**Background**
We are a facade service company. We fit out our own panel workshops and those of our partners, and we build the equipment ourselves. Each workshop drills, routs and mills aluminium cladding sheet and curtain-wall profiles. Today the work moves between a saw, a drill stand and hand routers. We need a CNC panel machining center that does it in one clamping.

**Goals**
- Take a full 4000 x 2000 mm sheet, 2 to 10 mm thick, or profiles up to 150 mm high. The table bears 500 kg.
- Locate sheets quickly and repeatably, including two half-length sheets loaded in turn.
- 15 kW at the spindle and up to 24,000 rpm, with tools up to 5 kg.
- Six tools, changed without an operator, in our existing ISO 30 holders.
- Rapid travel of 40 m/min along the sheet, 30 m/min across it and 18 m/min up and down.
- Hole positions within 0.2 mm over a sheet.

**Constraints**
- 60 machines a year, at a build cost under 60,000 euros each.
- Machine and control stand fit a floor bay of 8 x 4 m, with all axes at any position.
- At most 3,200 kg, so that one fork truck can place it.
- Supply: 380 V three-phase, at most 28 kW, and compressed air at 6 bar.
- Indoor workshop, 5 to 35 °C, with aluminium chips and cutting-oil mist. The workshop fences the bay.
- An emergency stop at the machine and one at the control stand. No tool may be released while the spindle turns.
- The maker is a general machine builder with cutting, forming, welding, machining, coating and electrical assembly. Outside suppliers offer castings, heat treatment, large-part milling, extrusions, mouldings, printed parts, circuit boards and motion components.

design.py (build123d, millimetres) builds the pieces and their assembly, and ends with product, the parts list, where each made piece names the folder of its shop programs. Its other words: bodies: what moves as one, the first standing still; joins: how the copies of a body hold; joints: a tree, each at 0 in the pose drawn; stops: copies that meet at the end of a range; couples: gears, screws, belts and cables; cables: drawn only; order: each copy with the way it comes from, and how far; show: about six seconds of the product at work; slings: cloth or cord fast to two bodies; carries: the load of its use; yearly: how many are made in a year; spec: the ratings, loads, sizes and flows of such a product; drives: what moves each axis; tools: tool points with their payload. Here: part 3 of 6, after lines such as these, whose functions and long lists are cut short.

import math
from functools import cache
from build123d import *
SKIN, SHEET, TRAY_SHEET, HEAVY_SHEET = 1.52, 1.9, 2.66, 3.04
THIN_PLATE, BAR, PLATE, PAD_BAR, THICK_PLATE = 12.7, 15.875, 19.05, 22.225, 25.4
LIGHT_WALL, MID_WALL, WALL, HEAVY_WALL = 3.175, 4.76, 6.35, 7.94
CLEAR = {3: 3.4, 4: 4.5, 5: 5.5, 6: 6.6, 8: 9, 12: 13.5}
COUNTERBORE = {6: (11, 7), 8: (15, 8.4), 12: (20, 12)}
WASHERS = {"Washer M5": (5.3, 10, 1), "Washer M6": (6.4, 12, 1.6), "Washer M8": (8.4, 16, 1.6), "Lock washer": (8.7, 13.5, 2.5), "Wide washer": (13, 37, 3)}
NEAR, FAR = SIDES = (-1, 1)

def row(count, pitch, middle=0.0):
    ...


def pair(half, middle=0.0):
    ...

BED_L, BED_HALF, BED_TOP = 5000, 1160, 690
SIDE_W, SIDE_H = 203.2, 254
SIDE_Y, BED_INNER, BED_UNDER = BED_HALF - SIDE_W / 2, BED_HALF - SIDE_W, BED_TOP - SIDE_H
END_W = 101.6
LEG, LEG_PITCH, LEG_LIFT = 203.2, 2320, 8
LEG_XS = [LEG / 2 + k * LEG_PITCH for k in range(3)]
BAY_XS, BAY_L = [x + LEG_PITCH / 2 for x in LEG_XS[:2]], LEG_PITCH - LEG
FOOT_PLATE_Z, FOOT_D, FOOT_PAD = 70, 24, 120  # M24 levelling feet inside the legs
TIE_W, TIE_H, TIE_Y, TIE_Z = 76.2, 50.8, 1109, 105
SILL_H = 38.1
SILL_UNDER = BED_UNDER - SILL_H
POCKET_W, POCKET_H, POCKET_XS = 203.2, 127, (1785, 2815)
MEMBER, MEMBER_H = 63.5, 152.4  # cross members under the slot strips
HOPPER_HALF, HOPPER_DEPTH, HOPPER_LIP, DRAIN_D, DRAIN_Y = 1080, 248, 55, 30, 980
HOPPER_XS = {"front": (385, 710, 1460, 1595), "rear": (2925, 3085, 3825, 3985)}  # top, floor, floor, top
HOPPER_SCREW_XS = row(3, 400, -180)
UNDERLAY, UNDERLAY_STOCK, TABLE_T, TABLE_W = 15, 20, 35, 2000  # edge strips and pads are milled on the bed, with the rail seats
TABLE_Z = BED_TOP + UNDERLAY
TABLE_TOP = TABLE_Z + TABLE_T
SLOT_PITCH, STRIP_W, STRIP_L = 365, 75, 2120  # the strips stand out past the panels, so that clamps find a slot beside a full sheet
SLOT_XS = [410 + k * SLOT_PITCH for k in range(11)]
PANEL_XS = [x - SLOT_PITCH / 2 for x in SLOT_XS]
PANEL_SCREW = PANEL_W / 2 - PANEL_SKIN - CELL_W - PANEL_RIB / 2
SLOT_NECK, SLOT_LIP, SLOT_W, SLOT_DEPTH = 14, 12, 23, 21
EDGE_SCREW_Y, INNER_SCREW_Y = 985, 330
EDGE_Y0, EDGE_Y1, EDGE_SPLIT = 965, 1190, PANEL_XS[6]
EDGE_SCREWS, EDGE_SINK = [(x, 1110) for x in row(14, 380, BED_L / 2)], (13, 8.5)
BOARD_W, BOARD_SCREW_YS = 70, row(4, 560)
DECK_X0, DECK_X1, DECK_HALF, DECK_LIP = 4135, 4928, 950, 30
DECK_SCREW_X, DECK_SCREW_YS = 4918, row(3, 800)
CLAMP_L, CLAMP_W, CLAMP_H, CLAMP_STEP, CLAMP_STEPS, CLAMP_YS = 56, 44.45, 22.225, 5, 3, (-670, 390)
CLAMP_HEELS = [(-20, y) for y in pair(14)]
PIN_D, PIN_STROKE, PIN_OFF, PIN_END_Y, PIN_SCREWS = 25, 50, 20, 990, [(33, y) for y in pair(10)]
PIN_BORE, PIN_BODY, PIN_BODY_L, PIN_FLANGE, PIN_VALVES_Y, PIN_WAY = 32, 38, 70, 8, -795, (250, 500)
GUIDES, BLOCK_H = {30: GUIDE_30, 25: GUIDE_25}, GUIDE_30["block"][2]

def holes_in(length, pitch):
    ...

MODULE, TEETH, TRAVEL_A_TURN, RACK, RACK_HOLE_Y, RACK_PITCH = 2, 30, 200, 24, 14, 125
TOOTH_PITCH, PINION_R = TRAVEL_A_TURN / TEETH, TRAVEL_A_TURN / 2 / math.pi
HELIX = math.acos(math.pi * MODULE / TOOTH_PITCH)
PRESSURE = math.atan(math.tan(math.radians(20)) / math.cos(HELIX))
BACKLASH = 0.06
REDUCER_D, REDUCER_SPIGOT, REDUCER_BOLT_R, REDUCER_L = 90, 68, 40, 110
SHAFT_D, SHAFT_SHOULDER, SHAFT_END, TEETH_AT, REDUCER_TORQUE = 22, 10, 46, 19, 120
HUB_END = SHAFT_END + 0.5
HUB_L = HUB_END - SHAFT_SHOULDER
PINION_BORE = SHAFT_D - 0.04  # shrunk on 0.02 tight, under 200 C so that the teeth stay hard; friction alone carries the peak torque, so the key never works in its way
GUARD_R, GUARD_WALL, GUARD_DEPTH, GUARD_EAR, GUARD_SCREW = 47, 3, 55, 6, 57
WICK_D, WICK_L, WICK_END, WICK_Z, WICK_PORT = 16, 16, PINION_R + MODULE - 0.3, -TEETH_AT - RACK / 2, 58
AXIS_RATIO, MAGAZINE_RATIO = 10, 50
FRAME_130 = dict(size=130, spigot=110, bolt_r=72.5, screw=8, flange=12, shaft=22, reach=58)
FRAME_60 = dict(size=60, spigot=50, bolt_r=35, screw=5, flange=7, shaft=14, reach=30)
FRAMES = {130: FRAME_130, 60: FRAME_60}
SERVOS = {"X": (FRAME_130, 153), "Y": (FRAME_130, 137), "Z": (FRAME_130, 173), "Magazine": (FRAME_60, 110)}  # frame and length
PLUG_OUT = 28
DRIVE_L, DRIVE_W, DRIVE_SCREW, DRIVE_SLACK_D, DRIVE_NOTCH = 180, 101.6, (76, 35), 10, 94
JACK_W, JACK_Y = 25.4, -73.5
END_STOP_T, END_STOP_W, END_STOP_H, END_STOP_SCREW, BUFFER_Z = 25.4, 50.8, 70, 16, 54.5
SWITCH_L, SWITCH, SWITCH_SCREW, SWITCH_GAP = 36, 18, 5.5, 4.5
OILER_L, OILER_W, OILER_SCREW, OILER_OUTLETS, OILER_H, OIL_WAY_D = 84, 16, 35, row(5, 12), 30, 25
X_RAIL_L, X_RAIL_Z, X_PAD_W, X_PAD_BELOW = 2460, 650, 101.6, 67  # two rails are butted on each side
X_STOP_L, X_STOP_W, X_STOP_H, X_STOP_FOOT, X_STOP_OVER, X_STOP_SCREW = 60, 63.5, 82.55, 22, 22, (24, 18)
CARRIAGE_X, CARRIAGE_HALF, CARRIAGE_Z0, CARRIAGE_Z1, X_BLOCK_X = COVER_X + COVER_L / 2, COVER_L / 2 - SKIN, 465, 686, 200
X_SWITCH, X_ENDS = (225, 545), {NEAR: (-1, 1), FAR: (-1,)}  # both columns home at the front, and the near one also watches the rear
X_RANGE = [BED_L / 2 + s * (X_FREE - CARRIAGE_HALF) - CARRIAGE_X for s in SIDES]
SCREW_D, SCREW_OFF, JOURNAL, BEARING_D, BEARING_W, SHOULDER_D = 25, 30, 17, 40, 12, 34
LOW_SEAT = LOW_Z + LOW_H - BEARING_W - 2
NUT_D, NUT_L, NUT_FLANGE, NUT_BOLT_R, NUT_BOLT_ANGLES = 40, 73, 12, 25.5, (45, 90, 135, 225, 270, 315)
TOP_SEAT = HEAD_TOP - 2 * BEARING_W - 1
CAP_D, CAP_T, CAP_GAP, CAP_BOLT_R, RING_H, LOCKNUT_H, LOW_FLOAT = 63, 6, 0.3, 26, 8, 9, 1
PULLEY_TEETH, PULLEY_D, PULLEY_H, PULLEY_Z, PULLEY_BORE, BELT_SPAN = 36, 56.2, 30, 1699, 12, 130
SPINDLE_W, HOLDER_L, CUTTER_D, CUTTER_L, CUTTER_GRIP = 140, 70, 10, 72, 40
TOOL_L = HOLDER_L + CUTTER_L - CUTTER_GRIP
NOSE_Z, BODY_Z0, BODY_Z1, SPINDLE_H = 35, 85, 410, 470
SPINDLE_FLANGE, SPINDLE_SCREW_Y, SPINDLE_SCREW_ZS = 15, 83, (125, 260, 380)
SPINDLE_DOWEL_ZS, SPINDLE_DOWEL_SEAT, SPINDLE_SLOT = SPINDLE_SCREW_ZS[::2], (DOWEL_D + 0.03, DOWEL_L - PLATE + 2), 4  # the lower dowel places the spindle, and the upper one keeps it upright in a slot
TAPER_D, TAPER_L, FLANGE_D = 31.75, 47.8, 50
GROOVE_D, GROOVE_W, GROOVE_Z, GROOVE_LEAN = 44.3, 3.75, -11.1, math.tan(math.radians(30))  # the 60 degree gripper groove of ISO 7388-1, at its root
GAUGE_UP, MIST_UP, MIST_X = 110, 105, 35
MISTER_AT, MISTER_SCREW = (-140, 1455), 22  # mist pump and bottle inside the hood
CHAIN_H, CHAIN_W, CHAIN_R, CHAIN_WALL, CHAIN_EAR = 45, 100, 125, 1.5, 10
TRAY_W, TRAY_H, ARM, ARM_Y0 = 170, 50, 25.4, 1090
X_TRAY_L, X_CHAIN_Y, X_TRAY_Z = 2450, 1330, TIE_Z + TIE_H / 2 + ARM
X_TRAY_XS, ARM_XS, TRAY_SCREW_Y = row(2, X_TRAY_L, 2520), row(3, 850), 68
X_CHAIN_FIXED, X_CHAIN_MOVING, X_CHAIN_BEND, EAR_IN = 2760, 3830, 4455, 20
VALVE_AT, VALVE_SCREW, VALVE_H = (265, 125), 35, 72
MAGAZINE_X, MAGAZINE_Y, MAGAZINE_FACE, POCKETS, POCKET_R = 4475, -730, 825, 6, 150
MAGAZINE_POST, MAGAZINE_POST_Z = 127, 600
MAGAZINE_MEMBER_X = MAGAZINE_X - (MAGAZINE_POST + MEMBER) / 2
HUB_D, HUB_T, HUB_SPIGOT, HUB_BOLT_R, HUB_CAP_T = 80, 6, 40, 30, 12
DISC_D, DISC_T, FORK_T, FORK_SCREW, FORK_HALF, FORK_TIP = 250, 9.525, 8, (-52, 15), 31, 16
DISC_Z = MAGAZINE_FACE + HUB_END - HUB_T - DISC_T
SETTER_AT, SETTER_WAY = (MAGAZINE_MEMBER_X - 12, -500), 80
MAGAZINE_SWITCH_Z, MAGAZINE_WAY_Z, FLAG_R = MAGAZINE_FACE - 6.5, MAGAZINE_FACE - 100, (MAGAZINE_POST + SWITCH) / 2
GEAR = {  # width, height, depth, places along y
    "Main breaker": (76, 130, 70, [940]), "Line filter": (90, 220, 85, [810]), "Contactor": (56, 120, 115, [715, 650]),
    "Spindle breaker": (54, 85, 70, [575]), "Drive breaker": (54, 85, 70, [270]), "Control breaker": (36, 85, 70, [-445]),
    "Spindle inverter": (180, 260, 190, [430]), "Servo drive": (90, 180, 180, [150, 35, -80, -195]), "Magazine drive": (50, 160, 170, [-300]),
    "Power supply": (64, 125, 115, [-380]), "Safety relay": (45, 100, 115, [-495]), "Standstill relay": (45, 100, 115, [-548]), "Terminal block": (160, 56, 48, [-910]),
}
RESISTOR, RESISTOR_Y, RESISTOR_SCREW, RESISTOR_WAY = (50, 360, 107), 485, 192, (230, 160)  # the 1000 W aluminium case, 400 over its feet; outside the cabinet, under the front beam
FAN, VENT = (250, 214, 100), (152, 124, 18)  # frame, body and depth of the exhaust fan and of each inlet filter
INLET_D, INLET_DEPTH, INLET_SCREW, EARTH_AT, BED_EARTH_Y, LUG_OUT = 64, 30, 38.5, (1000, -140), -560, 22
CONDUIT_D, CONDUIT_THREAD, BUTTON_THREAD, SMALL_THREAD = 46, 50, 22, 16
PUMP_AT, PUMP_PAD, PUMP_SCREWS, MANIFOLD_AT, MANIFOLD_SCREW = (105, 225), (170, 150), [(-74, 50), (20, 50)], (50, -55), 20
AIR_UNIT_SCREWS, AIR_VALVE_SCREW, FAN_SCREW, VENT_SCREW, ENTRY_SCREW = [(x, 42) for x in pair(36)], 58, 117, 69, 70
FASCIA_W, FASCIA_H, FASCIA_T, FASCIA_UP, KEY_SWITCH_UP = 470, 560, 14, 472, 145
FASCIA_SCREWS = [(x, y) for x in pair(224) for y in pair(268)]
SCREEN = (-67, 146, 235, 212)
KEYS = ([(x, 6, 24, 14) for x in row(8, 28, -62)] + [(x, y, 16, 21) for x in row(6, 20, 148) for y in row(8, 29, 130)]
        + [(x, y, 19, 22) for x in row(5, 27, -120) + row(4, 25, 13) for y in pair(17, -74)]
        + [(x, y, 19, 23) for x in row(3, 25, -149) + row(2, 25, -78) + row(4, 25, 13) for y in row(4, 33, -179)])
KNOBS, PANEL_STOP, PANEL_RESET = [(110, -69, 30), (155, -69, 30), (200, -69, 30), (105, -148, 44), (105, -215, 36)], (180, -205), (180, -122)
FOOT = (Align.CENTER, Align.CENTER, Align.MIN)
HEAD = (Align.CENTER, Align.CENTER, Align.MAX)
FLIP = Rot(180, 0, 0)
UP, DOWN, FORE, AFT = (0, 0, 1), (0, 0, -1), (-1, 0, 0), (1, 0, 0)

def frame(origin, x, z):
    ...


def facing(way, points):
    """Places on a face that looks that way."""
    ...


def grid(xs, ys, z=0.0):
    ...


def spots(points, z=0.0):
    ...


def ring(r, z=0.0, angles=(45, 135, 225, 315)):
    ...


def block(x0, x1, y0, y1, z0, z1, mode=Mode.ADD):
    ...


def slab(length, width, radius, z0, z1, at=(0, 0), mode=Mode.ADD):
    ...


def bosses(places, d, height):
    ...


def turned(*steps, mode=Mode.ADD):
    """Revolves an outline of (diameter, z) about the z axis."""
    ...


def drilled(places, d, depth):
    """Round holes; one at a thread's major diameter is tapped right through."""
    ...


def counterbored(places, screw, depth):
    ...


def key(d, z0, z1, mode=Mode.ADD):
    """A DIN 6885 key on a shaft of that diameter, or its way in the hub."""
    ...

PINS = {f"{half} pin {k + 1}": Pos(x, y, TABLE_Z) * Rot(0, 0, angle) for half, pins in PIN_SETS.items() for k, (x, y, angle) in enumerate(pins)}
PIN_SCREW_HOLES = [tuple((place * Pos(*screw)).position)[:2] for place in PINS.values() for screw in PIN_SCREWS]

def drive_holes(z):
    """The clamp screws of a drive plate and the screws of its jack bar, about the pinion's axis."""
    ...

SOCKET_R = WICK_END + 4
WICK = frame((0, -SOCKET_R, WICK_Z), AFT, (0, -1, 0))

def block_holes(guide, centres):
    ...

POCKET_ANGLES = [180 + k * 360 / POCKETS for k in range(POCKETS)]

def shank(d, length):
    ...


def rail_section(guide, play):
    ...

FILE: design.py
@cache
def make_guide_block(size):
    """With its end caps and wipers; the origin lies on the rail's seat."""
    guide = GUIDES[size]
    length, w, h = guide["block"]
    with BuildPart() as carriage:
        block(-0.31 * length, 0.31 * length, -w / 2, w / 2, guide["lift"], h)
        block(-length / 2, length / 2, 1 - w / 2, w / 2 - 1, guide["lift"] + 0.5, h - 1.5)
        extrude(rail_section(guide, 0.04), length, both=True, mode=Mode.SUBTRACT)
        drilled(spots(block_holes(guide, [(0, 0)]), h), guide["screw"], guide["depth"])
    return carriage.part


@cache
def make_rack(length):
    """The pitch line lies at y = 0, with a tooth gap on the origin half way up."""
    half, lean = TOOTH_PITCH / 4 + BACKLASH / 2, math.tan(PRESSURE)
    tip, root, slant = -MODULE, 1.25 * MODULE, RACK * math.tan(HELIX)
    count = round(length / 2 / TOOTH_PITCH) + 2
    teeth = [(k * TOOTH_PITCH - slant / 2 + s * (half - y * lean), y) for k in range(-count, count + 1) for s, y in ((-1, tip), (-1, root), (1, root), (1, tip))]
    with BuildPart() as rack:
        add(Solid.extrude(Face(Wire.make_polygon([*teeth, (teeth[-1][0], RACK + tip), (teeth[0][0], RACK + tip)])), (slant, 0, RACK)))
        block(-length / 2, length / 2, -RACK, RACK, -1, RACK + 1, Mode.INTERSECT)
        counterbored(grid(holes_in(length, RACK_PITCH), [RACK_HOLE_Y], RACK), 6, RACK)
    return rack.part


@cache
def make_pinion():
    """In the reducer's frame, with a tooth toward +y half way along."""
    base, twist = PINION_R * math.cos(PRESSURE), RACK * math.tan(HELIX) / PINION_R
    involute = lambda r: math.tan(a := math.acos(min(1, base / r))) - a
    radii = [PINION_R + MODULE * k for k in (-1.25, -0.8, -0.3, 0.3, 1)]
    flank = lambda k, s: [(r * math.cos(a), r * math.sin(a), -TEETH_AT - RACK) for r in radii
                          for a in [math.pi / 2 + twist / 2 + 2 * math.pi * k / TEETH + s * (math.pi / 2 / TEETH - BACKLASH / 2 / PINION_R + involute(PINION_R) - involute(r))]]
    edges = [edge for k in range(TEETH) for edge in (Edge.make_spline(flank(k, -1)), Edge.make_line(flank(k, -1)[-1], flank(k, 1)[-1]), Edge.make_spline(flank(k, 1)[::-1]), Edge.make_line(flank(k, 1)[0], flank(k + 1, -1)[0]))]
    with BuildPart() as pinion:
        add(Solid.extrude_linear_with_rotation(Face(Wire(edges)), (0, 0, -TEETH_AT - RACK), (0, 0, RACK), -math.degrees(twist)))
        bosses([Pos(0, 0, -HUB_END)], 40, HUB_L)
        drilled([Pos(0, 0, -SHAFT_SHOULDER)], PINION_BORE, HUB_L)
        key(SHAFT_D, -HUB_END, -SHAFT_SHOULDER, Mode.SUBTRACT)
    return pinion.part


def stepped(steps, play=0.0, mode=Mode.ADD):
    """A shaft of (diameter, from, to) steps, or with play the room that it turns in."""
    for d, z0, z1 in steps:
        with Locations((0, 0, z0 - play)):
            Cylinder(d / 2 + play, z1 - z0 + 2 * play, align=FOOT, mode=mode)


CARRIER = [(35, -SHAFT_SHOULDER, 22), (62, 22, 40)]
SUN_GEAR, SUN = (12, 26, 41), [(50, 41, 48), (40, 48, REDUCER_L - 14)]


@cache
def make_reducer_case(flange):
    """z = 0 is the mounting face; the motor sits on the far end."""
    motor, size = FRAMES[flange], max(flange, 70)
    with BuildPart() as case:
        turned((0, -8), (REDUCER_SPIGOT - 1.03, -8), (REDUCER_SPIGOT - 0.03, -7.5), (REDUCER_SPIGOT - 0.03, 0), (REDUCER_D, 0), (REDUCER_D, 80), (0, 80))
        slab(size, size, size / 12, 80, REDUCER_L)
        stepped(CARRIER + [(30, 40, 41)] + SUN, 0.05, Mode.SUBTRACT)
        drilled([Pos(0, 0, REDUCER_L)], motor["spigot"], 7)
        drilled([Pos(0, 0, REDUCER_L)], 42, 15)
        drilled([place * FLIP for place in ring(REDUCER_BOLT_R)], 6, 16)
        drilled(ring(motor["bolt_r"], REDUCER_L), motor["screw"], 18)
    return case.part


@cache
def make_reducer_output():
    """Planet carrier and keyed shaft."""
    with BuildPart() as shaft:
        stepped(CARRIER)
        stepped([SUN_GEAR], 0.05, Mode.SUBTRACT)
        turned((0, -SHAFT_END), (SHAFT_D - 1.02, -SHAFT_END), (SHAFT_D - 0.02, 0.5 - SHAFT_END), (SHAFT_D - 0.02, 0), (0, 0))
        key(SHAFT_D, 4 - SHAFT_END, -SHAFT_SHOULDER - 4)
        drilled([Pos(0, 0, -SHAFT_END) * FLIP], 8, 20)
    return shaft.part


@cache
def make_reducer_input(flange):
    """Sun shaft, with the keyed hub for the motor's shaft."""
    with BuildPart() as hub:
        stepped([SUN_GEAR] + SUN)
        drilled([Pos(0, 0, REDUCER_L)], FRAMES[flange]["shaft"], FRAMES[flange]["reach"] + 1)
        key(FRAMES[flange]["shaft"], REDUCER_L - FRAMES[flange]["reach"], REDUCER_L, Mode.SUBTRACT)
    return hub.part


def rotor_steps(motor, length):
    return [(motor["shaft"], -motor["reach"], 18), (0.5 * motor["size"], 18, length - 50), (motor["shaft"], length - 50, length - 28), (0.3 * motor["size"], length - 28, length - 22)]


def plug_zs(length):
    """Where the power plug and the encoder plug stand on a servo."""
    return length - 58, length - 20


@cache
def make_servo_case(axis):
    """z = 0 is the flange's face; the power and encoder plugs stand toward +x, or on the small frame at the back."""
    motor, length = SERVOS[axis]
    size = motor["size"]
    with BuildPart() as case:
        slab(size, size, size / 12, 0, motor["flange"])
        with BuildSketch():
            Rectangle(size - 2, size - 2)
            with Locations(*ring(size * 0.71)):
                Rectangle(size * 0.46, size * 0.46, mode=Mode.SUBTRACT)
        extrude(amount=length - 36)
        turned((0, -6), (motor["spigot"] - 1.03, -6), (motor["spigot"] - 0.03, -5.5), (motor["spigot"] - 0.03, 0), (0.72 * size, 0), (0.72 * size, length - 3), (0.72 * size - 6, length), (0, length))
        for z, d in zip(plug_zs(length), (30, 22)):
            if size > 100:
                bosses(facing(AFT, [(size / 4, 0, z)]), d, size / 4 + PLUG_OUT)
        if size < 100:
            bosses(grid([0], pair(11), length), 16, 18)
        stepped(rotor_steps(motor, length), 0.05, Mode.SUBTRACT)
        drilled(ring(motor["bolt_r"], motor["flange"]), CLEAR[motor["screw"]], motor["flange"])
    return case.part


@cache
def make_servo_rotor(axis):
    """Keyed shaft, magnet drum and encoder disc."""
    motor, length = SERVOS[axis]
    with BuildPart() as rotor:
        stepped(rotor_steps(motor, length))
        key(motor["shaft"], 3 - motor["reach"], -motor["reach"] / 2)
    return rotor.part


def make_ball_screw():
    """The origin is at the lower bearing's seat."""
    low, top, end = BEARING_W, TOP_SEAT - LOW_SEAT, PULLEY_Z + PULLEY_H - LOW_SEAT
    with BuildPart() as screw:
        turned((0, 0), (JOURNAL - 1, 0), (JOURNAL, 0.5), (JOURNAL, low), (23, low), (23, low + 6), (SCREW_D, low + 7), (SCREW_D, top - 13), (23, top - 12), (23, top),
               (JOURNAL, top), (JOURNAL, end - PULLEY_H), (PULLEY_BORE, end - PULLEY_H), (PULLEY_BORE, end - 0.5), (PULLEY_BORE - 1, end), (0, end))
        key(PULLEY_BORE, end - PULLEY_H + 3, end - 3)
    return screw.part


def make_ball_nut():
    with BuildPart() as nut:
        turned((SCREW_D + 0.1, -NUT_L), (NUT_D - 1.03, -NUT_L), (NUT_D - 0.03, 0.5 - NUT_L), (NUT_D - 0.03, 0), (62, 0), (62, NUT_FLANGE), (SCREW_D + 0.1, NUT_FLANGE))
        block(-24, 24, -40, 40, -NUT_L, NUT_FLANGE, Mode.INTERSECT)
        drilled(ring(NUT_BOLT_R, NUT_FLANGE, NUT_BOLT_ANGLES), CLEAR[6], NUT_FLANGE)
    return nut.part


@cache
def make_inner_ring():
    with BuildPart() as inner:
        turned((JOURNAL, 0), (24.4, 0), (24.4, BEARING_W), (JOURNAL, BEARING_W))
    return inner.part


@cache
def make_outer_ring():
    """With its balls and seals."""
    with BuildPart() as outer:
        turned((33, 0), (BEARING_D, 0), (BEARING_D, BEARING_W), (33, BEARING_W), (33, BEARING_W - 0.3), (24.5, BEARING_W - 0.3), (24.5, 0.3), (33, 0.3))
    return outer.part


def make_locknut():
    with BuildPart() as nut:
        turned((JOURNAL, 0), (24, 0), (28, 1.2), (28, LOCKNUT_H), (JOURNAL, LOCKNUT_H))
        with PolarLocations(14, 4):
            Box(4, 4, LOCKNUT_H, align=FOOT, mode=Mode.SUBTRACT)
    return nut.part


def make_pulley(bore):
    with BuildPart() as pulley:
        with BuildSketch():
            Circle(PULLEY_D / 2)
            with PolarLocations(PULLEY_D / 2 - 0.6, PULLEY_TEETH):
                Circle(1.55, mode=Mode.SUBTRACT)
        extrude(amount=PULLEY_H)
        bosses([Pos(), Pos(0, 0, PULLEY_H - 1.5)], PULLEY_D + 5, 1.5)
        drilled([Pos(0, 0, PULLEY_H)], bore, PULLEY_H)
        drilled(facing(AFT, [(PULLEY_D / 2, 0, PULLEY_H / 2)]), 5, PULLEY_D / 2)
        key(bore, 0, PULLEY_H, Mode.SUBTRACT)
    return pulley.part


def make_belt():
    with BuildPart() as belt:
        with BuildSketch():
            SlotCenterToCenter(BELT_SPAN, PULLEY_D + 3.6)
            SlotCenterToCenter(BELT_SPAN, PULLEY_D, mode=Mode.SUBTRACT)
        extrude(amount=12.5, both=True)
    return belt.part


@cache
def make_proximity_switch():
    with BuildPart() as switch:
        slab(SWITCH_L, SWITCH, 2, 0, SWITCH)
        drilled(grid([0], pair(SWITCH_SCREW), SWITCH), CLEAR[3], SWITCH)
    return switch.part


def make_carrier(width, radius, first, second, upright=False):
    """A cable carrier, with a link at each pitch. It turns about the y axis;
    its two runs reach first and second along -x, at z = -radius and z = +radius, and end in ears."""
    t, h, w, turns = CHAIN_WALL, CHAIN_H / 2, width / 2, 8
    inner = radius - h
    pitch = math.pi * radius / turns

    def link(length, lean):
        a, top = length / 2 - 1.5, h - 0.65 * lean
        with BuildPart() as one:
            with BuildSketch(Plane.XZ):
                Polygon((-a + lean, -h + t / 2), (a - lean, -h + t / 2), (a + lean, top), (-a - lean, top), align=None)
                Circle(4, mode=Mode.SUBTRACT)
            extrude(amount=w, both=True)
            block(-length, length, t - w, w - t, -h, top - t, Mode.SUBTRACT)
            for s in SIDES:
                block(s * 0.36 * length, s * length, t - w, w - t, 0, h, Mode.SUBTRACT)
        return one.part

    with BuildPart() as carrier:
        with BuildSketch(Plane.XZ):
            with BuildLine():
                for r in (inner, inner + t):
                    Line((-first, -r), (0, -r))
                    ThreePointArc((0, -r), (r, 0), (0, r))
                    Line((0, r), (-second, r))
                Line((-first, -inner), (-first, -inner - t))
                Line((-second, inner), (-second, inner + t))
            make_face()
        extrude(amount=w - t / 2, both=True)
        with Locations(*[Rot(0, (k + 0.5) * 180 / turns, 0) * Pos(0, 0, radius) for k in range(turns)]):
            add(link(pitch, h * math.tan(math.pi / 2 / turns)))
        for s, run in ((-1, first), (1, second)):
            count = round(run / pitch)
            with Locations(*[Pos(-(k + 0.5) * run / count, 0, s * radius) * Rot(90 - 90 * s, 0, 0) for k in range(count)]):
                add(link(run / count, 0))
            for y in SIDES:
                if upright:
                    block(-run, 2 * t - run, y * (w - t), y * (w + CHAIN_EAR + 7), s * radius - h, s * radius + h)
                    drilled(facing(AFT, [(2 * t - run, y * (w + CHAIN_EAR), s * radius)]), CLEAR[4], 2 * t)
                else:
                    block(4 - run, 2 * EAR_IN - 4 - run, y * (w - t), y * (w + CHAIN_EAR + 7), s * radius - h, s * radius - h + 2 * t)
                    drilled([Pos(EAR_IN - run, y * (w + CHAIN_EAR), s * radius - h + 2 * t)], CLEAR[5], 2 * t)
    return carrier.part


# ================================================================ bought: spindle and tools
SPINDLE_SHAFT = [(92, 0, NOSE_Z - 1), (45, NOSE_Z - 1, 130), (72, 130, 330), (35, 330, 420)]
SPINDLE_TAPS = facing(FORE, [(-SPINDLE_W / 2, y, GAUGE_UP) for y in pair(30)]) + facing((0, 1, 0), [(MIST_X, SPINDLE_W / 2, z) for z in pair(12, MIST_UP)])


def make_spindle_housing():
    """Stator housing, release cylinder and fan cowl; the origin is on the gauge line."""
    w = SPINDLE_W / 2
    with BuildPart() as housing:
        with BuildSketch(Plane.XY.offset(BODY_Z0)) as section:
            Rectangle(SPINDLE_W, SPINDLE_W)
            chamfer(section.vertices().group_by(Axis.X)[0], 22)
            with Locations(*[(x, y) for x in row(4, 16, -2) for y in pair(w)]):
                Rectangle(6, 8, mode=Mode.SUBTRACT)
        extrude(amount=BODY_Z1 - BODY_Z0)
        block(w - SPINDLE_FLANGE, w, -SPINDLE_SCREW_Y - 12, SPINDLE_SCREW_Y + 12, BODY_Z0 + 15, BODY_Z1 - 10)
        turned((0, BODY_Z1), (120, BODY_Z1), (120, SPINDLE_H - 10), (104, SPINDLE_H), (0, SPINDLE_H))
        block(-20, 45, -w - 32, -w + 5, BODY_Z1 - 110, BODY_Z1 - 50)  # plug box
        stepped(SPINDLE_SHAFT, 0.05, Mode.SUBTRACT)
        drilled(facing(FORE, [(w - SPINDLE_FLANGE, y, z) for y in pair(SPINDLE_SCREW_Y) for z in SPINDLE_SCREW_ZS]), CLEAR[8], SPINDLE_FLANGE)
        drilled(facing(AFT, [(w, 0, SPINDLE_DOWEL_ZS[0])]), *SPINDLE_DOWEL_SEAT)
        with BuildSketch(Plane.YZ.offset(w)):
            with Locations((0, SPINDLE_DOWEL_ZS[1])):
                SlotCenterToCenter(SPINDLE_SLOT, SPINDLE_DOWEL_SEAT[0], rotation=90)
        extrude(amount=-SPINDLE_DOWEL_SEAT[1], mode=Mode.SUBTRACT)
        drilled(SPINDLE_TAPS, 4, 12)
    return housing.part

def make_spindle_nose():
    """The cartridge of the front bearings."""
    with BuildPart() as nose:
        turned((45.1, NOSE_Z), (98, NOSE_Z), (100, NOSE_Z + 1), (100, BODY_Z0 - 10), (124, BODY_Z0 - 10), (124, BODY_Z0), (45.1, BODY_Z0))
    return nose.part


def make_spindle_shaft():
    """Rotor, drawbar and labyrinth ring."""
    with BuildPart() as shaft:
        stepped(SPINDLE_SHAFT)
        turned((0, 0), (TAPER_D, 0), (TAPER_D - TAPER_L * 7 / 24, TAPER_L), (13, TAPER_L), (13, 74), (0, 74), mode=Mode.SUBTRACT)
    return shaft.part


@cache
def make_tool_holder():
    rim, floor = GROOVE_W / 2 + (FLANGE_D - GROOVE_D) / 2 * GROOVE_LEAN, CUTTER_GRIP - HOLDER_L
    groove = [(FLANGE_D, GROOVE_Z - rim), (GROOVE_D, GROOVE_Z - GROOVE_W / 2), (GROOVE_D, GROOVE_Z + GROOVE_W / 2), (FLANGE_D, GROOVE_Z + rim)]
    with BuildPart() as holder:
        turned((CUTTER_D, -HOLDER_L), (44, -HOLDER_L), (50, -66), (50, -46), (40, -46), (40, -19.1), (FLANGE_D, -19.1), *groove, (FLANGE_D, -3.2),
               (TAPER_D, -3.2), (TAPER_D, 0), (TAPER_D - TAPER_L * 7 / 24, TAPER_L), (9, TAPER_L), (9, 64), (13, 66), (13, 69), (9, 71.8), (0, 71.8), (0, floor), (CUTTER_D, floor))
    return holder.part


@cache
def make_cutter():
    with BuildPart() as cutter:
        bosses([Pos(0, 0, -TOOL_L)], CUTTER_D, CUTTER_L)
        drilled([Pos(s * 4.5, s * 2, 22 - TOOL_L) for s in SIDES], 6, 22)
    return cutter.part


def make_purge_gauge():
    with BuildPart() as gauge:
        slab(74, 30, 3, 0, 10)
        turned((0, 10), (20, 10), (20, 16), (46, 16), (46, 36), (42, 36), (42, 34), (0, 34))
        drilled(grid(pair(30), [0], 10), CLEAR[4], 10)
    return gauge.part


def make_mist_nozzle():
    """On the spindle's far side, y up; its jointed spout points at the cutter, and passes outside the magazine's disc and forks."""
    with BuildPart() as nozzle:
        slab(20, 40, 2, 0, 16)
        with BuildLine() as spout:
            Spline((0, -20, 8), (6, -100, 3), (18, -178, -28), tangents=((0, -1, 0), (0.25, -0.75, -0.6)))
        with BuildSketch(Plane((0, -20, 8), z_dir=(0, -1, 0))):
            Circle(5)
        sweep(path=spout.line)
        drilled(grid([0], pair(12), 16), CLEAR[4], 16)
    return nozzle.part


def make_mist_unit():
    """An air-driven metering pump with its bottle of cutting oil, which unscrews downward out of the hood; y up."""
    with BuildPart() as unit:
        slab(60, 50, 4, 0, 3, (0, -12))
        block(-30, 30, -50, -20, 0, 62)
        bosses(facing((0, -1, 0), [(0, -50, 33)]), 56, 130)
        drilled(grid(pair(MISTER_SCREW), [0], 3), CLEAR[5], 3)
    return unit.part


@cache
def make_oil_distributor():
    """The main line runs through its bar, and each outlet has a metering valve."""
    with BuildPart() as distributor:
        Box(OILER_L, OILER_W, OILER_W, align=FOOT)
        bosses(grid(OILER_OUTLETS, [0]), 9, OILER_H)
        drilled(grid(pair(OILER_SCREW), [0], OILER_W), CLEAR[5], OILER_W)
    return distributor.part


@cache
def make_felt_wick():
    with BuildPart() as wick:
        bosses([Pos()], WICK_D + 0.4, WICK_L)
    return wick.part


@cache
def make_valve_block():
    with BuildPart() as valves:
        slab(84, 36, 2, 0, 10)
        with Locations(*grid(row(3, 19), [0], 10)):
            Box(17, 34, VALVE_H - 10, align=FOOT)
        drilled(grid(pair(VALVE_SCREW), [0], 10), CLEAR[4], 10)
    return valves.part


PISTON_Z, PISTON_H, PIN_TIP = 6 - PIN_BODY_L, 12, TABLE_T - 2


@cache
def make_pin_cylinder():
    """Its flange lies on the edge strip, at z = 0, and its nose guides the rod right up to the table's top."""
    with BuildPart() as cylinder:
        slab(PIN_SCREWS[0][0] + 9 + PIN_BODY / 2, PIN_BODY, 8, 0, PIN_FLANGE, ((PIN_SCREWS[0][0] + 9 - PIN_BODY / 2) / 2, 0))
        turned((0, -PIN_BODY_L), (PIN_BODY - 2, -PIN_BODY_L), (PIN_BODY, 1 - PIN_BODY_L), (PIN_BODY, 0), (PIN_BODY - 2, 0), (PIN_BODY - 2, PIN_TIP - 2), (0, PIN_TIP - 2))
        drilled([Pos(0, 0, PISTON_Z + PISTON_H + PIN_STROKE)], PIN_BORE + 0.1, PISTON_H + PIN_STROKE)
        drilled([Pos(0, 0, PIN_TIP)], PIN_D + 0.06, PIN_BODY_L)
        drilled(spots(PIN_SCREWS, PIN_FLANGE), CLEAR[6], PIN_FLANGE)
    return cylinder.part


@cache
def make_locating_pin():
    """The cylinder's piston and rod."""
    with BuildPart() as pin:
        turned((0, PISTON_Z), (PIN_BORE, PISTON_Z), (PIN_BORE, PISTON_Z + PISTON_H), (PIN_D, PISTON_Z + PISTON_H), (PIN_D, PIN_TIP - 1), (PIN_D - 2, PIN_TIP), (0, PIN_TIP))
    return pin.part


def make_tool_setter():
    with BuildPart() as setter:
        slab(40, 76, 8, 0, 8)
        turned((0, 8), (38, 8), (38, 46), (20, 48), (20, 56), (0, 56))
        drilled(grid([0], pair(30), 8), CLEAR[5], 8)
    return setter.part


# ================================================================ bought: electrics and air
@cache
def make_gear(name):
    """A unit on the mounting plate: back plate, case, terminal ledges and, on deep ones, a heat sink."""
    w, h, d, ys = GEAR[name]
    with BuildPart() as unit:
        slab(w, h + 32, 2, 0, 2)
        Box(w, h, d - 14, align=FOOT)
        Box(w, 0.62 * h, d, align=FOOT)
        drilled(grid([0], pair(h / 2 + 8), 2), CLEAR[5], 2)
        if d > 150:
            with Locations(*grid(row(int(w // 10) - 1, 10), [0], 8)):
                Box(6, h, 40, align=FOOT, mode=Mode.SUBTRACT)
            drilled([Pos(0, 0.2 * h, d)], 0.5 * w, 1.5)
    return unit.part


@cache
def make_panel_fitting(thread, head, high, bore=0.0, behind=14):
    """A gland, socket, bulkhead or switch that a ring nut holds in a wall; z = 0 is the wall's face."""
    with BuildPart() as fitting:
        turned((bore, -behind), (thread, -behind), (thread, 0), (head, 0), (head, 0.4 * high), (0.88 * head, 0.45 * high), (0.88 * head, high - 2), (0.88 * head - 4, high), (bore, high))
    return fitting.part


@cache
def make_stop_button():
    with BuildPart() as button:
        turned((0, -55), (20, -55), (20, -30), (BUTTON_THREAD, -30), (BUTTON_THREAD, 0), (30, 0), (30, 12), (22, 12), (22, 18), (54, 20), (54, 27), (46, 33), (28, 36), (0, 37))
    return button.part


def make_stop_legend():
    with BuildPart() as legend:
        turned((BUTTON_THREAD + 0.5, 0), (84, 0), (84, 2), (BUTTON_THREAD + 0.5, 2))
    return legend.part


def make_isolator():
    with BuildPart() as isolator:
        add(make_panel_fitting(BUTTON_THREAD, 64, 34, behind=50))
        slab(14, 60, 5, 34, 62)
    return isolator.part


def make_mains_inlet():
    """IEC 60309, 63 A, five poles: flange, shroud with its key, pins, and the terminals behind the wall."""
    with BuildPart() as inlet:
        slab(100, 100, 8, 0, 6)
        turned((0, -INLET_DEPTH), (INLET_D, -INLET_DEPTH), (INLET_D, 0), (69.5, 0), (69.5, 82), (61.5, 82), (61.5, 15), (0, 15))
        block(-3, 3, -38.5, -33, 6, 82)
        bosses(ring(18.25, 15, (54, 126, 198, 342)), 8, 65)
        bosses(ring(18.25, 15, (270,)), 10, 66)
        drilled(grid(pair(INLET_SCREW), pair(INLET_SCREW), 6), CLEAR[5], 6)
    return inlet.part


def louvred(size, body, depth, screw):
    """A louvred frame, and behind it the body that passes through the wall."""
    with BuildPart() as unit:
        slab(size, size, 6, 0, 8)
        slab(body, body, 10, -depth, 0)
        with Locations(*grid([0], row(body // 13, 13), 8)):
            Box(body - 22, 7, depth + 8, align=HEAD, mode=Mode.SUBTRACT)
        drilled(grid(pair(screw), pair(screw), 8), CLEAR[4], 8)
    return unit.part


def make_fan():
    return louvred(*FAN, FAN_SCREW)


@cache
def make_inlet_filter():
    return louvred(*VENT, VENT_SCREW)


def make_braking_resistor():
    with BuildPart() as resistor:
        slab(RESISTOR[0], 2 * RESISTOR_SCREW + 16, 2, 0, 2)
        Box(*RESISTOR, align=FOOT)
        drilled(grid([0], pair(RESISTOR_SCREW), 2), CLEAR[5], 2)
    return resistor.part


def make_cable_entry():
    with BuildPart() as entry:
        slab(156, 76, 6, 0, 12)
        slab(112, 52, 6, 0, 12, mode=Mode.SUBTRACT)
        drilled(grid(pair(ENTRY_SCREW), [0], 12), CLEAR[4], 12)
    return entry.part


AIR_BOWL_XS = (0, 72)
AIR_BOWLS, AIR_GAUGE = [frame((x, -22, 42), AFT, (0, 1, 0)) for x in AIR_BOWL_XS], Pos(AIR_BOWL_XS[0], 0, 72)


def make_air_unit():
    """Filter-regulator and fine filter on their wall plate, with a G3/8 inlet on the left and the outlet on the right; y up."""
    with BuildPart() as unit:
        slab(140, 175, 4, 0, 3, (25, -32))
        block(-32, 100, -22, 22, 3, 72)
        bosses(facing((0, 1, 0), [(AIR_BOWL_XS[0], 22, 42)]), 46, 52)
        bosses(facing((0, 1, 0), [(AIR_BOWL_XS[1], 22, 42)]), 22, 26)
        bosses(facing(FORE, [(-32, 0, 42)]), 20, 26)
        drilled(facing(FORE, [(-58, 0, 42)]), 12, 24)
        drilled(spots(AIR_UNIT_SCREWS, 3), CLEAR[5], 3)
        drilled([place * FLIP for place in AIR_BOWLS], 36, 10)
        drilled([AIR_GAUGE], 10, 10)
    return unit.part


@cache
def make_air_bowl():
    with BuildPart() as bowl:
        turned((0, -104), (12, -104), (12, -96), (40, -92), (46, -84), (46, 0), (36, 0), (36, 8), (31, 8), (31, -4), (41, -8), (41, -84), (0, -88))
    return bowl.part


def make_air_gauge():
    with BuildPart() as gauge:
        turned((0, -8), (10, -8), (10, 0), (40, 0), (40, 18), (36, 18), (36, 16), (0, 16))
    return gauge.part


def make_air_valve():
    with BuildPart() as valve:
        slab(136, 130, 5, 0, 34)
        drilled(grid(pair(AIR_VALVE_SCREW), [0], 34), CLEAR[5], 34)
        drilled(grid(pair(AIR_VALVE_SCREW), [0], 34), 11, 28)
    return valve.part


def make_oil_pump():
    """Bracket, gear pump and timer; the origin is the middle of its pad, y up."""
    with BuildPart() as pump:
        slab(112, 85, 4, 0, 3, (-26, 20))
        block(-80, 30, -32, -12, 3, 84)
        bosses(facing((0, 1, 0), [(-38, -12, 48)]), 56, 72)
        block(-8, 30, -12, 34, 14, 78)
        drilled(spots(PUMP_SCREWS, 3), CLEAR[5], 3)
    return pump.part


def make_oil_tank():
    with BuildPart() as tank:
        slab(100, 72, 10, -48, 0)
        slab(94, 66, 7, -45, 0, mode=Mode.SUBTRACT)
    return tank.part


def make_oil_manifold():
    with BuildPart() as manifold:
        block(-28, 52, -10, 10, 0, 20)
        bosses(facing((0, 1, 0), [(x, 10, 10) for x in (0, 40)]), 12, 14)
        drilled(grid(pair(MANIFOLD_SCREW), [0], 20), CLEAR[5], 20)
    return manifold.part


@cache
def make_door_lock():
    with BuildPart() as lock:
        turned(*shank(6, 14), (6, 0), (24, 0), (24, 4), (20, 6), (0, 6))
        slab(40, 7, 3, 6, 18)
    return lock.part


def make_controller():
    """Its fascia, with the computer behind."""
    x, y, w, h = SCREEN
    with BuildPart() as fascia:
        slab(FASCIA_W, FASCIA_H, 5, 0, FASCIA_T)
        slab(FASCIA_W - 60, FASCIA_H - 60, 6, -70, 0)
        slab(w, h, 2, FASCIA_T - 7, FASCIA_T, (x, y), Mode.SUBTRACT)
        with BuildSketch(Plane.XY.offset(FASCIA_T)):
            for x, y, w, h in KEYS:
                with Locations((x, y)):
                    Rectangle(w + 0.4, h + 0.4)
        extrude(amount=-4, mode=Mode.SUBTRACT)
        add(key_mat(), mode=Mode.SUBTRACT)
        drilled(spots(FASCIA_SCREWS, FASCIA_T), CLEAR[4], FASCIA_T)
        bosses([Pos(x, y, FASCIA_T) for x, y, d in KNOBS], 6, 12)
        drilled(spots((PANEL_STOP, PANEL_RESET), FASCIA_T), BUTTON_THREAD + 0.5, FASCIA_T + 70)
        drilled(spots((PANEL_STOP, PANEL_RESET)), 44, 70)
    return fascia.part


@cache
def key_mat():
    with BuildPart() as mat:
        with BuildSketch(Plane.XY.offset(FASCIA_T - 6)):
            Polygon((-190, -246), (68, -246), (68, -10), (212, -10), (212, 248), (84, 248), (84, 20), (-190, 20), align=None)
        extrude(amount=2)
    return mat.part


def make_keys():
    with BuildPart() as keys:
        add(key_mat())
        with BuildSketch(Plane.XY.offset(FASCIA_T - 4)):
            for x, y, w, h in KEYS:
                with Locations((x, y)):
                    Rectangle(w, h)
        extrude(amount=7)
    return keys.part


def make_screen():
    with BuildPart() as screen:
        slab(SCREEN[2] - 3, SCREEN[3] - 3, 2, 0, 3)
    return screen.part


@cache
def make_knob(d):
    with BuildPart() as knob:
        turned((0, 0), (d, 0), (d, 5), (0.8 * d, 7), (0.74 * d, 20), (0, 20))
        slab(5, 0.7 * d, 2, 20, 26)
        drilled([FLIP], 6, 14)
    return knob.part


def make_keyboard():
    with BuildPart() as keyboard:
        slab(350, 130, 8, 0, 18)
        with Locations(*grid(row(17, 19.5), row(6, 19.5), 18)):
            Box(16, 16, 7, align=FOOT)
    return keyboard.part


def make_mouse():
    with BuildPart() as mouse:
        with BuildSketch():
            SlotOverall(112, 64, rotation=90)
        extrude(amount=40)
        fillet(mouse.edges().group_by(Axis.Z)[-1], 28)
    return mouse.part


# ================================================================ putting it together
AT, BODIES, JOINS, JOINTS, COUPLES, STOPS, DRIVES = {}, {"bed": []}, [], [], [], [], []


def listed(vector):
    return [round(v, 4) + 0 for v in vector]


def toward(place, way=UP):
    """Where one of a place's own directions points."""
    return listed((place * Pos(*way)).position - place.position)


def on(base, places):
    return [base * place for place in places]


def side(s, x, out, z):
    """A place on the near or the far side that looks outward, y up."""
    return frame((x, s * out, z), (-s, 0, 0), (0, s, 0))


def front(x, y, z):
    """A place that looks toward the cabinet's door, y up."""
    return frame((x, y, z), (0, -1, 0), FORE)


def join(how, these, *others):
    JOINS.extend([a, b, how] for a in these for those in others for b in those)


class Bench:
    """What is put together in one place. Its pieces ride on its body, unless they name another."""

    def __init__(self, body, name=None):
        self.body, self.name, self.steps = body, name, []

    def copies(self, name, places, body=None):
        first = len(AT.setdefault(name, []))
        AT[name] += places
        names = [f"{name}-{k + 1}" for k in range(first, len(AT[name]))]
        BODIES.setdefault(body or self.body, []).extend(names)
        return names

    def step(self, names, way=None, travel=80, **words):
        self.steps.append({"put": names, **({"from": listed(way), "travel": travel} if way and self.steps else {}), **words})
        return names

    def put(self, name, places, way=None, travel=80, body=None, **words):
        """Without a way, each copy comes along its own z axis."""
        names, ways = self.copies(name, places, body), [listed(way) if way else toward(place) for place in places]
        for k, each in enumerate(ways):
            if each not in ways[:k]:
                self.step([n for n, w in zip(names, ways) if w == each], each, travel, **words)
        return names

    def screw(self, size, places, kind="Cap", body=None, washer=None):
        if washer:
            self.put(washer, places, travel=20, body=body)
            places = [place * Pos(0, 0, WASHERS[washer][2]) for place in places]
        return self.put(f"{kind} screw {size}", places, travel=int(size.split("x")[1]) + 15, body=body)

    def take(self, group, way, travel):
        self.steps += [{"group": group.name, "steps": group.steps}, {"put": [f"@{group.name}"], "from": listed(way), "travel": travel}]


def hinge(name, carrier, place):
    JOINTS.append({"name": name, "type": "hinge", "on": carrier, "moves": name, "at": listed(place.position), "axis": toward(place)})


def fit_rail(bench, name, guide, seat, holes):
    bench.put(name, [seat])
    bench.screw(f"M{guide['screw']}x25", on(seat, grid(holes, [0], guide["h"] - guide["sink"][1])))


def fit_racks(bench, name, seat, middles, holes):
    racks = [bench.put(name, [seat * Pos(x, 0, 0)])[0] for x in middles]
    bench.screw("M6x30", on(seat, grid([x + hole for x in middles for hole in holes], [RACK_HOLE_Y], RACK - COUNTERBORE[6][1])))
    return racks


def fit_end_stops(bench, seat, half):
    """Two stops on a pad, with their buffers facing each other. Gives the buffers, the one at the pad's -x end first."""
    places = [seat * Rot(0, 0, angle) * Pos(-half, 0, 0) for angle in (0, 180)]
    bench.put("End stop", places)
    bench.screw("M8x80", [place * hole for place in places for hole in grid([0], pair(END_STOP_SCREW), END_STOP_H)])
    return bench.put("Buffer", [place * facing(AFT, [(END_STOP_T / 2, 0, BUFFER_Z)])[0] for place in places], travel=30)


def fit_x_stops(bench, seat):
    """As the end stops, at the very ends of an X pad."""
    places = [seat * Rot(0, 0, angle) * Pos(-BED_L / 2, 0, 0) for angle in (0, 180)]
    bench.put("X stop", places)
    bench.screw("M12x25", [place * hole for place in places for hole in grid([X_STOP_SCREW[0]], pair(X_STOP_SCREW[1]), X_STOP_FOOT - COUNTERBORE[12][1])])
    return bench.put("X buffer", [place * facing(AFT, [(END_STOP_T - X_STOP_OVER, 0, BUFFER_Z)])[0] for place in places], travel=40)


def fit_distributor(bench, place):
    bench.put("Oil distributor", [place], travel=40)
    bench.screw("M5x25", on(place, grid(pair(OILER_SCREW), [0], OILER_W)))


def fit_switch(bench, place, name="Home switch"):
    bench.put(name, [place], travel=25)
    bench.screw("M3x25", on(place, grid([0], pair(SWITCH_SCREW), SWITCH)))


def fit_through(bench, name, place, thread, wall, *path):
    """A fitting in a wall, with its ring nut behind; path: the nut's way out, if it isn't straight."""
    bench.put(name, [place])
    nut = bench.copies(f"Ring nut M{thread}", [place * Pos(0, 0, -wall) * FLIP])
    bench.step(nut, path=[listed(move) for move in path]) if path else bench.step(nut, toward(place, DOWN), 60)


def fit_clinch_nuts(bench, size, places, sheet):
    join("press", bench.put(f"Clinch nut M{size}", places, travel=12), sheet)


def fit_sheet(bench, name, place, way, nuts, travel=80):
    """A sheet piece whose clinch nuts are pressed in beforehand; nuts: their places by thread size."""
    group = Bench(bench.body, name.lower())
    sheet = group.put(name, [place])
    for size, places in nuts.items():
        fit_clinch_nuts(group, size, places, sheet)
    bench.take(group, way, travel)
    return sheet


def fit_end_washer(bench, place, body):
    bench.put("End washer", [place], body=body)
    bench.screw("M8x20", [place * Pos(0, 0, HEAVY_SHEET)], "Button", body, "Lock washer")


def geared_servo(name, body, kind, servo, motor, ratio, at, output, roll, plugs):
    """A servo keyed into its reducer. The output shaft rides on the body output, turned by roll; plugs: where the servo's plugs look."""
    group, top = Bench(body, f"{name} drive"), at * Pos(0, 0, REDUCER_L)
    shaft, hub = group.copies(f"{kind} reducer output", [at * Rot(0, 0, roll)], output), group.copies(f"{kind} reducer input", [at], f"{name} rotor")
    group.step(group.copies(f"{kind} reducer case", [at]) + shaft + hub)
    case, rotor = group.copies(f"{servo} servo case", [top * Rot(0, 0, plugs)]), group.copies(f"{servo} servo rotor", [top], f"{name} rotor")
    group.step(case + rotor, toward(at))
    group.screw("M8x25" if motor is FRAME_130 else "M5x20", on(top, ring(motor["bolt_r"], motor["flange"])))
    hinge(f"{name} rotor", body, at)
    COUPLES.append({"follows": f"{name} rotor", "drive": output, "ratio": ratio, "between": hub + shaft, "unit": True})
    return group


def fit_rack_drive(bench, name, axis, at, plate_t, rack, plugs):
    """A geared servo slides up the notch until its pinion meshes; the jack screw sets the backlash, and four screws clamp it there."""
    along = (AT[rack.rsplit("-")[0]][int(rack.rsplit("-")[1]) - 1].inverse() * at).position
    gap = (along.Z - TEETH_AT - RACK) * math.tan(HELIX) - along.X
    roll, wheel, end = -(gap % TOOTH_PITCH) * 360 / TRAVEL_A_TURN, f"{name} pinion", at * Pos(0, 0, -HUB_END) * FLIP
    group = geared_servo(name, bench.body, "Axis", axis, FRAME_130, AXIS_RATIO, at, wheel, roll, plugs)
    group.put("Drive plate", [at], toward(at, DOWN))
    group.screw("M6x25", [at * place * FLIP for place in ring(REDUCER_BOLT_R, -BAR)], "Button")
    pinion = group.put("Pinion", [at * Rot(0, 0, roll)], toward(at, DOWN), body=wheel)
    join("press", pinion, [f"Axis reducer output-{len(AT['Axis reducer output'])}"])
    fit_end_washer(group, end, wheel)
    guard = Bench(bench.body, f"{name} guard")
    join("press", guard.put("Pinion guard", [at]), guard.put("Felt wick", [at * WICK * Pos(0, 0, WICK_END - SOCKET_R)], toward(at, (0, 1, 0)), 90))
    group.take(guard, toward(at, DOWN), 80)
    group.screw("M5x16", [at * place * FLIP for place in grid(pair(GUARD_SCREW), [0], -BAR - GUARD_EAR)], washer="Washer M5")
    bench.take(group, toward(at, (0, -1, 0)), 200)
    clamps, jacks = drive_holes(plate_t)
    bench.screw("M8x35", on(at, clamps), washer="Washer M8")
    bench.put("Jack bar", [at * Pos(0, JACK_Y, 0)], toward(at, (0, -1, 0)))
    bench.screw("M8x30", on(at, jacks))
    jack = at * facing((0, -1, 0), [(0, JACK_Y - JACK_W / 2, -BAR / 2)])[0]
    bench.put("Nut M8", [jack * Rot(0, 0, toward(jack, AFT) == toward(at, AFT) or 90)], travel=20)
    bench.screw("M8x45", [jack * Pos(0, 0, 45 + JACK_Y - JACK_W / 2 + DRIVE_W / 2)], "Hex")
    hinge(wheel, bench.body, at)
    COUPLES.append({"follows": wheel, "drive": axis, "ratio": round(sum(toward(at, AFT))) * 360 / TRAVEL_A_TURN, "between": pinion + [rack], "unit": True})


def fit_carrier(bench, name, place, ears, size):
    bench.put(name, [place], in_place="threaded")
    for body, places in ears.items():
        bench.screw(size, places, "Button", body)


machine = Bench("bed")

# ---------------------------------------------------------------- bed
BED_MID = BED_TOP - SIDE_H / 2
side_beam = {FAR: machine.put("Far side beam", [Pos(BED_L / 2, SIDE_Y, BED_MID)])}
across = machine.put("Front beam", [Pos(END_W / 2, 0, BED_MID)]) + machine.put("Rear beam", [Pos(BED_L - END_W / 2, 0, BED_MID)])
members = machine.put("Cross member", grid(SLOT_XS, [0], BED_TOP - MEMBER_H / 2), travel=200)
magazine_member = machine.put("Magazine member", [Pos(MAGAZINE_MEMBER_X, 0, BED_TOP - MEMBER / 2)], travel=120)
side_beam[NEAR] = machine.put("Near side beam", [Pos(BED_L / 2, -SIDE_Y, BED_MID)], (0, -1, 0))
join("weld", [*side_beam[FAR], *side_beam[NEAR]], across + members + magazine_member)
for k, pad in enumerate(machine.put("Table pad", grid(SLOT_XS, pair(INNER_SCREW_Y), BED_TOP))):
    join("weld", [pad], [members[k // 2]])
legs, sills, ties = {}, {}, {}
for s in SIDES:
    join("weld", machine.put("Side beam cap", [frame((x, s * SIDE_Y, BED_MID), (0, 1, 0), way) for x, way in ((0, FORE), (BED_L, AFT))]), side_beam[s])
    legs[s] = machine.put("Leg", [Pos(x, s * SIDE_Y, LEG_LIFT) * Rot(0, 0, 90 + 90 * s) for x in LEG_XS], DOWN)
    sills[s] = machine.put("Sill", grid(BAY_XS, [s * TIE_Y], BED_UNDER - SILL_H / 2), (0, s, 0), 150)
    ties[s] = machine.put("Low tie", grid(BAY_XS, [s * TIE_Y], TIE_Z), (0, s, 0), 150)
    pads = [machine.put(name, [side(s, BED_L / 2, BED_HALF, X_RAIL_Z)]) for name in ("X pad", "Short X pad")]
    join("weld", side_beam[s], legs[s], sills[s], *pads)
    join("weld", *pads)
    join("weld", machine.put("Home dog", [side(s, CARRIAGE_X + X_RANGE[end > 0] + end * X_SWITCH[0], BED_HALF, X_SWITCH[1]) for end in X_ENDS[s]]), side_beam[s])
    for leg, plate in zip(legs[s], machine.put("Foot plate", grid(LEG_XS, [s * SIDE_Y], FOOT_PLATE_Z), DOWN, 120)):
        join("weld", [plate], [leg])
    for k in range(len(BAY_XS)):
        join("weld", [sills[s][k], ties[s][k]], legs[s][k:k + 2])
for k, tie in enumerate(machine.put("Cross tie", grid(LEG_XS, [0], TIE_Z), DOWN, 150)):
    join("weld", [tie], [legs[s][k] for s in SIDES])
for k, pocket in enumerate(machine.put("Fork pocket", grid(POCKET_XS, [0], SILL_UNDER - POCKET_H / 2), (0, -1, 0), 2400)):
    join("weld", [pocket], [sills[s][k] for s in SIDES])
for tie, middle in zip(ties[FAR], X_TRAY_XS):
    join("weld", machine.put("Tray arm", grid([middle + x for x in ARM_XS], [X_CHAIN_Y], X_TRAY_Z - ARM / 2), (0, 1, 0), 120), [tie])
PUMP = side(NEAR, PUMP_AT[0], BED_HALF + WALL, PUMP_AT[1])
join("weld", machine.put("Pump pad", [PUMP * Pos(0, 0, -WALL)]), legs[NEAR][:1])
post = machine.put("Magazine post", [Pos(MAGAZINE_X, MAGAZINE_Y, MAGAZINE_POST_Z)], travel=150)
join("weld", post, magazine_member, machine.put("Magazine plate", [Pos(MAGAZINE_X, MAGAZINE_Y, MAGAZINE_FACE)]))

FEET = grid(LEG_XS, pair(SIDE_Y))
machine.put("Nut M24", [place * Pos(0, 0, FOOT_PLATE_Z) * FLIP for place in FEET], travel=100)
machine.put("Levelling foot", FEET, DOWN, 150)
machine.put("Earth stud", [frame((END_W / 2, BED_EARTH_Y, BED_UNDER), AFT, DOWN)], travel=30)
join("press", machine.put("Grommet", [frame((PIN_WAY[0], BED_INNER, PIN_WAY[1]), AFT, (0, -1, 0))], travel=30), side_beam[FAR])
BRAKE_RESISTOR = frame((END_W / 2, RESISTOR_Y, BED_UNDER), AFT, DOWN)
machine.put("Braking resistor", [BRAKE_RESISTOR])
machine.screw("M5x8", on(BRAKE_RESISTOR, grid([0], pair(RESISTOR_SCREW), 2)), "Button")
for name, x in zip(("front hopper", "rear hopper"), BAY_XS):
    pan = Bench("bed", name)
    halves = pan.put(f"Near {name}", [Pos(x, 0, SILL_UNDER)]), pan.put(f"Far {name}", [Pos(x, 0, SILL_UNDER)], (0, 1, 0))
    join("weld", *halves)
    for s, half in zip(SIDES, halves):
        join("press", pan.put("Drain plug", [Pos(sum(HOPPER_XS[name.split()[0]][1:3]) / 2, s * DRAIN_Y, SILL_UNDER - HOPPER_DEPTH)], DOWN, 30), half)
    machine.take(pan, (0, -1, 0), 2400)
    machine.screw("M6x12", facing(DOWN, [(x + hole, y, SILL_UNDER - SHEET) for hole in HOPPER_SCREW_XS for y in pair(TIE_Y)]), "Button")
EAR, EAR_Z = CHAIN_W / 2 + CHAIN_EAR, 2 * CHAIN_WALL - CHAIN_H / 2
machine.put("X tray", [Pos(X_TRAY_XS[0], X_CHAIN_Y, X_TRAY_Z)])
fit_sheet(machine, "X tray", Pos(X_TRAY_XS[1], X_CHAIN_Y, X_TRAY_Z), UP, {5: facing(DOWN, [(X_CHAIN_FIXED + EAR_IN, y, X_TRAY_Z) for y in pair(EAR, X_CHAIN_Y)])})
machine.screw("M5x10", grid([x + arm for x in X_TRAY_XS for arm in ARM_XS], pair(TRAY_SCREW_Y, X_CHAIN_Y), X_TRAY_Z + TRAY_SHEET), "Button")

# ---------------------------------------------------------------- table
for s, names in zip(SIDES, (("Front edge strip", "Rear edge strip"), ("Far front edge strip", "Far rear edge strip"))):
    for name, x in zip(names, (0, EDGE_SPLIT)):
        machine.put(name, [Pos(x, s * EDGE_Y0, BED_TOP)])
machine.screw("M6x16", spots([(x, s * y) for x, y in EDGE_SCREWS for s in SIDES], TABLE_Z - EDGE_SINK[1]), washer="Washer M6")
machine.put("End board", [Pos(BED_L - BOARD_W / 2, 0, BED_TOP)])
machine.screw("M6x25", grid([BED_L - BOARD_W / 2], BOARD_SCREW_YS, TABLE_Z), "Button", washer="Washer M6")
for name, place in PINS.items():
    cylinder, pin = machine.copies("Pin cylinder", [place]), machine.copies("Locating pin", [place], name)
    machine.step(cylinder + pin, UP, 120)
    JOINTS.append({"name": name, "type": "slide", "on": "bed", "moves": name, "at": listed(place.position), "axis": listed(UP), "range": [0, PIN_STROKE]})
    STOPS += [{"joint": name, "at": at, "between": pin + cylinder} for at in (0, PIN_STROKE)]
    DRIVES.append({"joint": name, "by": cylinder + pin, "rated": 400, "peak": 550, "speed": 150})
machine.screw("M6x30", spots(PIN_SCREW_HOLES, TABLE_Z + PIN_FLANGE))
machine.put("Slot strip", grid(SLOT_XS, [0], TABLE_Z))
for size, y in (("M6x40", EDGE_SCREW_Y), ("M6x25", INNER_SCREW_Y)):
    machine.screw(size, grid(SLOT_XS, pair(y), TABLE_TOP - SLOT_DEPTH), "Sunk")
machine.put("Table panel", grid(PANEL_XS, [0], TABLE_Z))
machine.screw("M6x60", grid([x for panel in PANEL_XS for x in pair(PANEL_SCREW, panel)], pair(EDGE_SCREW_Y), TABLE_TOP), "Sunk")
for s, y in zip(SIDES, CLAMP_YS):
    machine.put("T-nut", grid(SLOT_XS, [y], TABLE_TOP - SLOT_LIP), (0, s, 0), STRIP_L / 2 - abs(y) + 40)
CLAMPS = [Pos(x, y, TABLE_TOP) * Rot(0, 0, -90 * s) for x in SLOT_XS for s, y in zip(SIDES, CLAMP_YS)]
machine.put("Table clamp", CLAMPS)
machine.screw("M10x20", [clamp * heel for clamp in CLAMPS for heel in spots(CLAMP_HEELS, 20)], "Set")
machine.screw("M12x30", grid(SLOT_XS, CLAMP_YS, TABLE_TOP + CLAMP_H - COUNTERBORE[12][1]))
DECK_TOP = BED_TOP + SHEET
machine.put("Rear deck", [Pos(DECK_X0, 0, BED_TOP)], travel=220)
machine.screw("M6x12", grid([DECK_SCREW_X], DECK_SCREW_YS, DECK_TOP) + grid([MAGAZINE_MEMBER_X], pair(INNER_SCREW_Y), DECK_TOP), "Button")
fit_through(machine, "Bulkhead", Pos(SETTER_AT[0] + SETTER_WAY, SETTER_AT[1], DECK_TOP), SMALL_THREAD, SHEET)
machine.put("Tool setter", [Pos(*SETTER_AT, DECK_TOP)])
machine.screw("M5x16", grid([SETTER_AT[0]], pair(30, SETTER_AT[1]), DECK_TOP + 8))

# ---------------------------------------------------------------- magazine
MAGAZINE, DISC = frame((MAGAZINE_X, MAGAZINE_Y, MAGAZINE_FACE), AFT, DOWN), Pos(MAGAZINE_X, MAGAZINE_Y, DISC_Z)
machine.take(geared_servo("magazine", "bed", "Magazine", "Magazine", FRAME_60, MAGAZINE_RATIO, MAGAZINE, "magazine", 0, 0), DOWN, 300)
machine.screw("M6x25", [MAGAZINE * place * FLIP for place in ring(REDUCER_BOLT_R, -THIN_PLATE)], "Button")
fit_switch(machine, frame((MAGAZINE_X + MAGAZINE_POST / 2, MAGAZINE_Y, MAGAZINE_SWITCH_Z), UP, AFT), "Magazine switch")
star = Bench("magazine", "magazine disc")
star.put("Magazine disc", [DISC])
star.put("Nut M5", [DISC * Pos(FLAG_R, 0, 0) * FLIP], travel=20)
star.screw("M5x20", [DISC * Pos(FLAG_R, 0, -12) * FLIP])  # the flag that marks pocket one
FORKS = on(DISC, ring(POCKET_R, DISC_T, POCKET_ANGLES))
forks = star.put("Tool fork", FORKS)
star.screw("M5x16", [fork * place for fork in FORKS for place in grid([FORK_SCREW[0]], pair(FORK_SCREW[1]), FORK_T)], washer="Washer M5")
HUB_TOP = DISC * Pos(0, 0, DISC_T + HUB_T)
star.put("Magazine hub", [HUB_TOP * Pos(0, 0, -HUB_L)])
star.put("Magazine cap", [HUB_TOP])
star.screw("M6x30", on(HUB_TOP, ring(HUB_BOLT_R, HUB_CAP_T)))
machine.take(star, UP, 80)
fit_end_washer(machine, HUB_TOP, "magazine")


def fit_tool(name, body, gauge, way):
    tool = Bench(body, name)
    holder = tool.put("Tool holder", [gauge])
    join("clamp", holder, tool.put("Cutter", [gauge], DOWN))
    machine.take(tool, way, 90)
    return holder


for k, fork in enumerate(FORKS[1:], 1):
    join("snap", [forks[k]], fit_tool(f"tool {k + 1}", "magazine", fork * Pos(0, 0, FORK_T / 2 - GROOVE_Z), toward(fork, AFT)))

# ---------------------------------------------------------------- X axis and gantry
gantry = Bench("gantry")
gantry.steps = machine.steps
x_buffers, caps, OILERS = {}, {}, {}
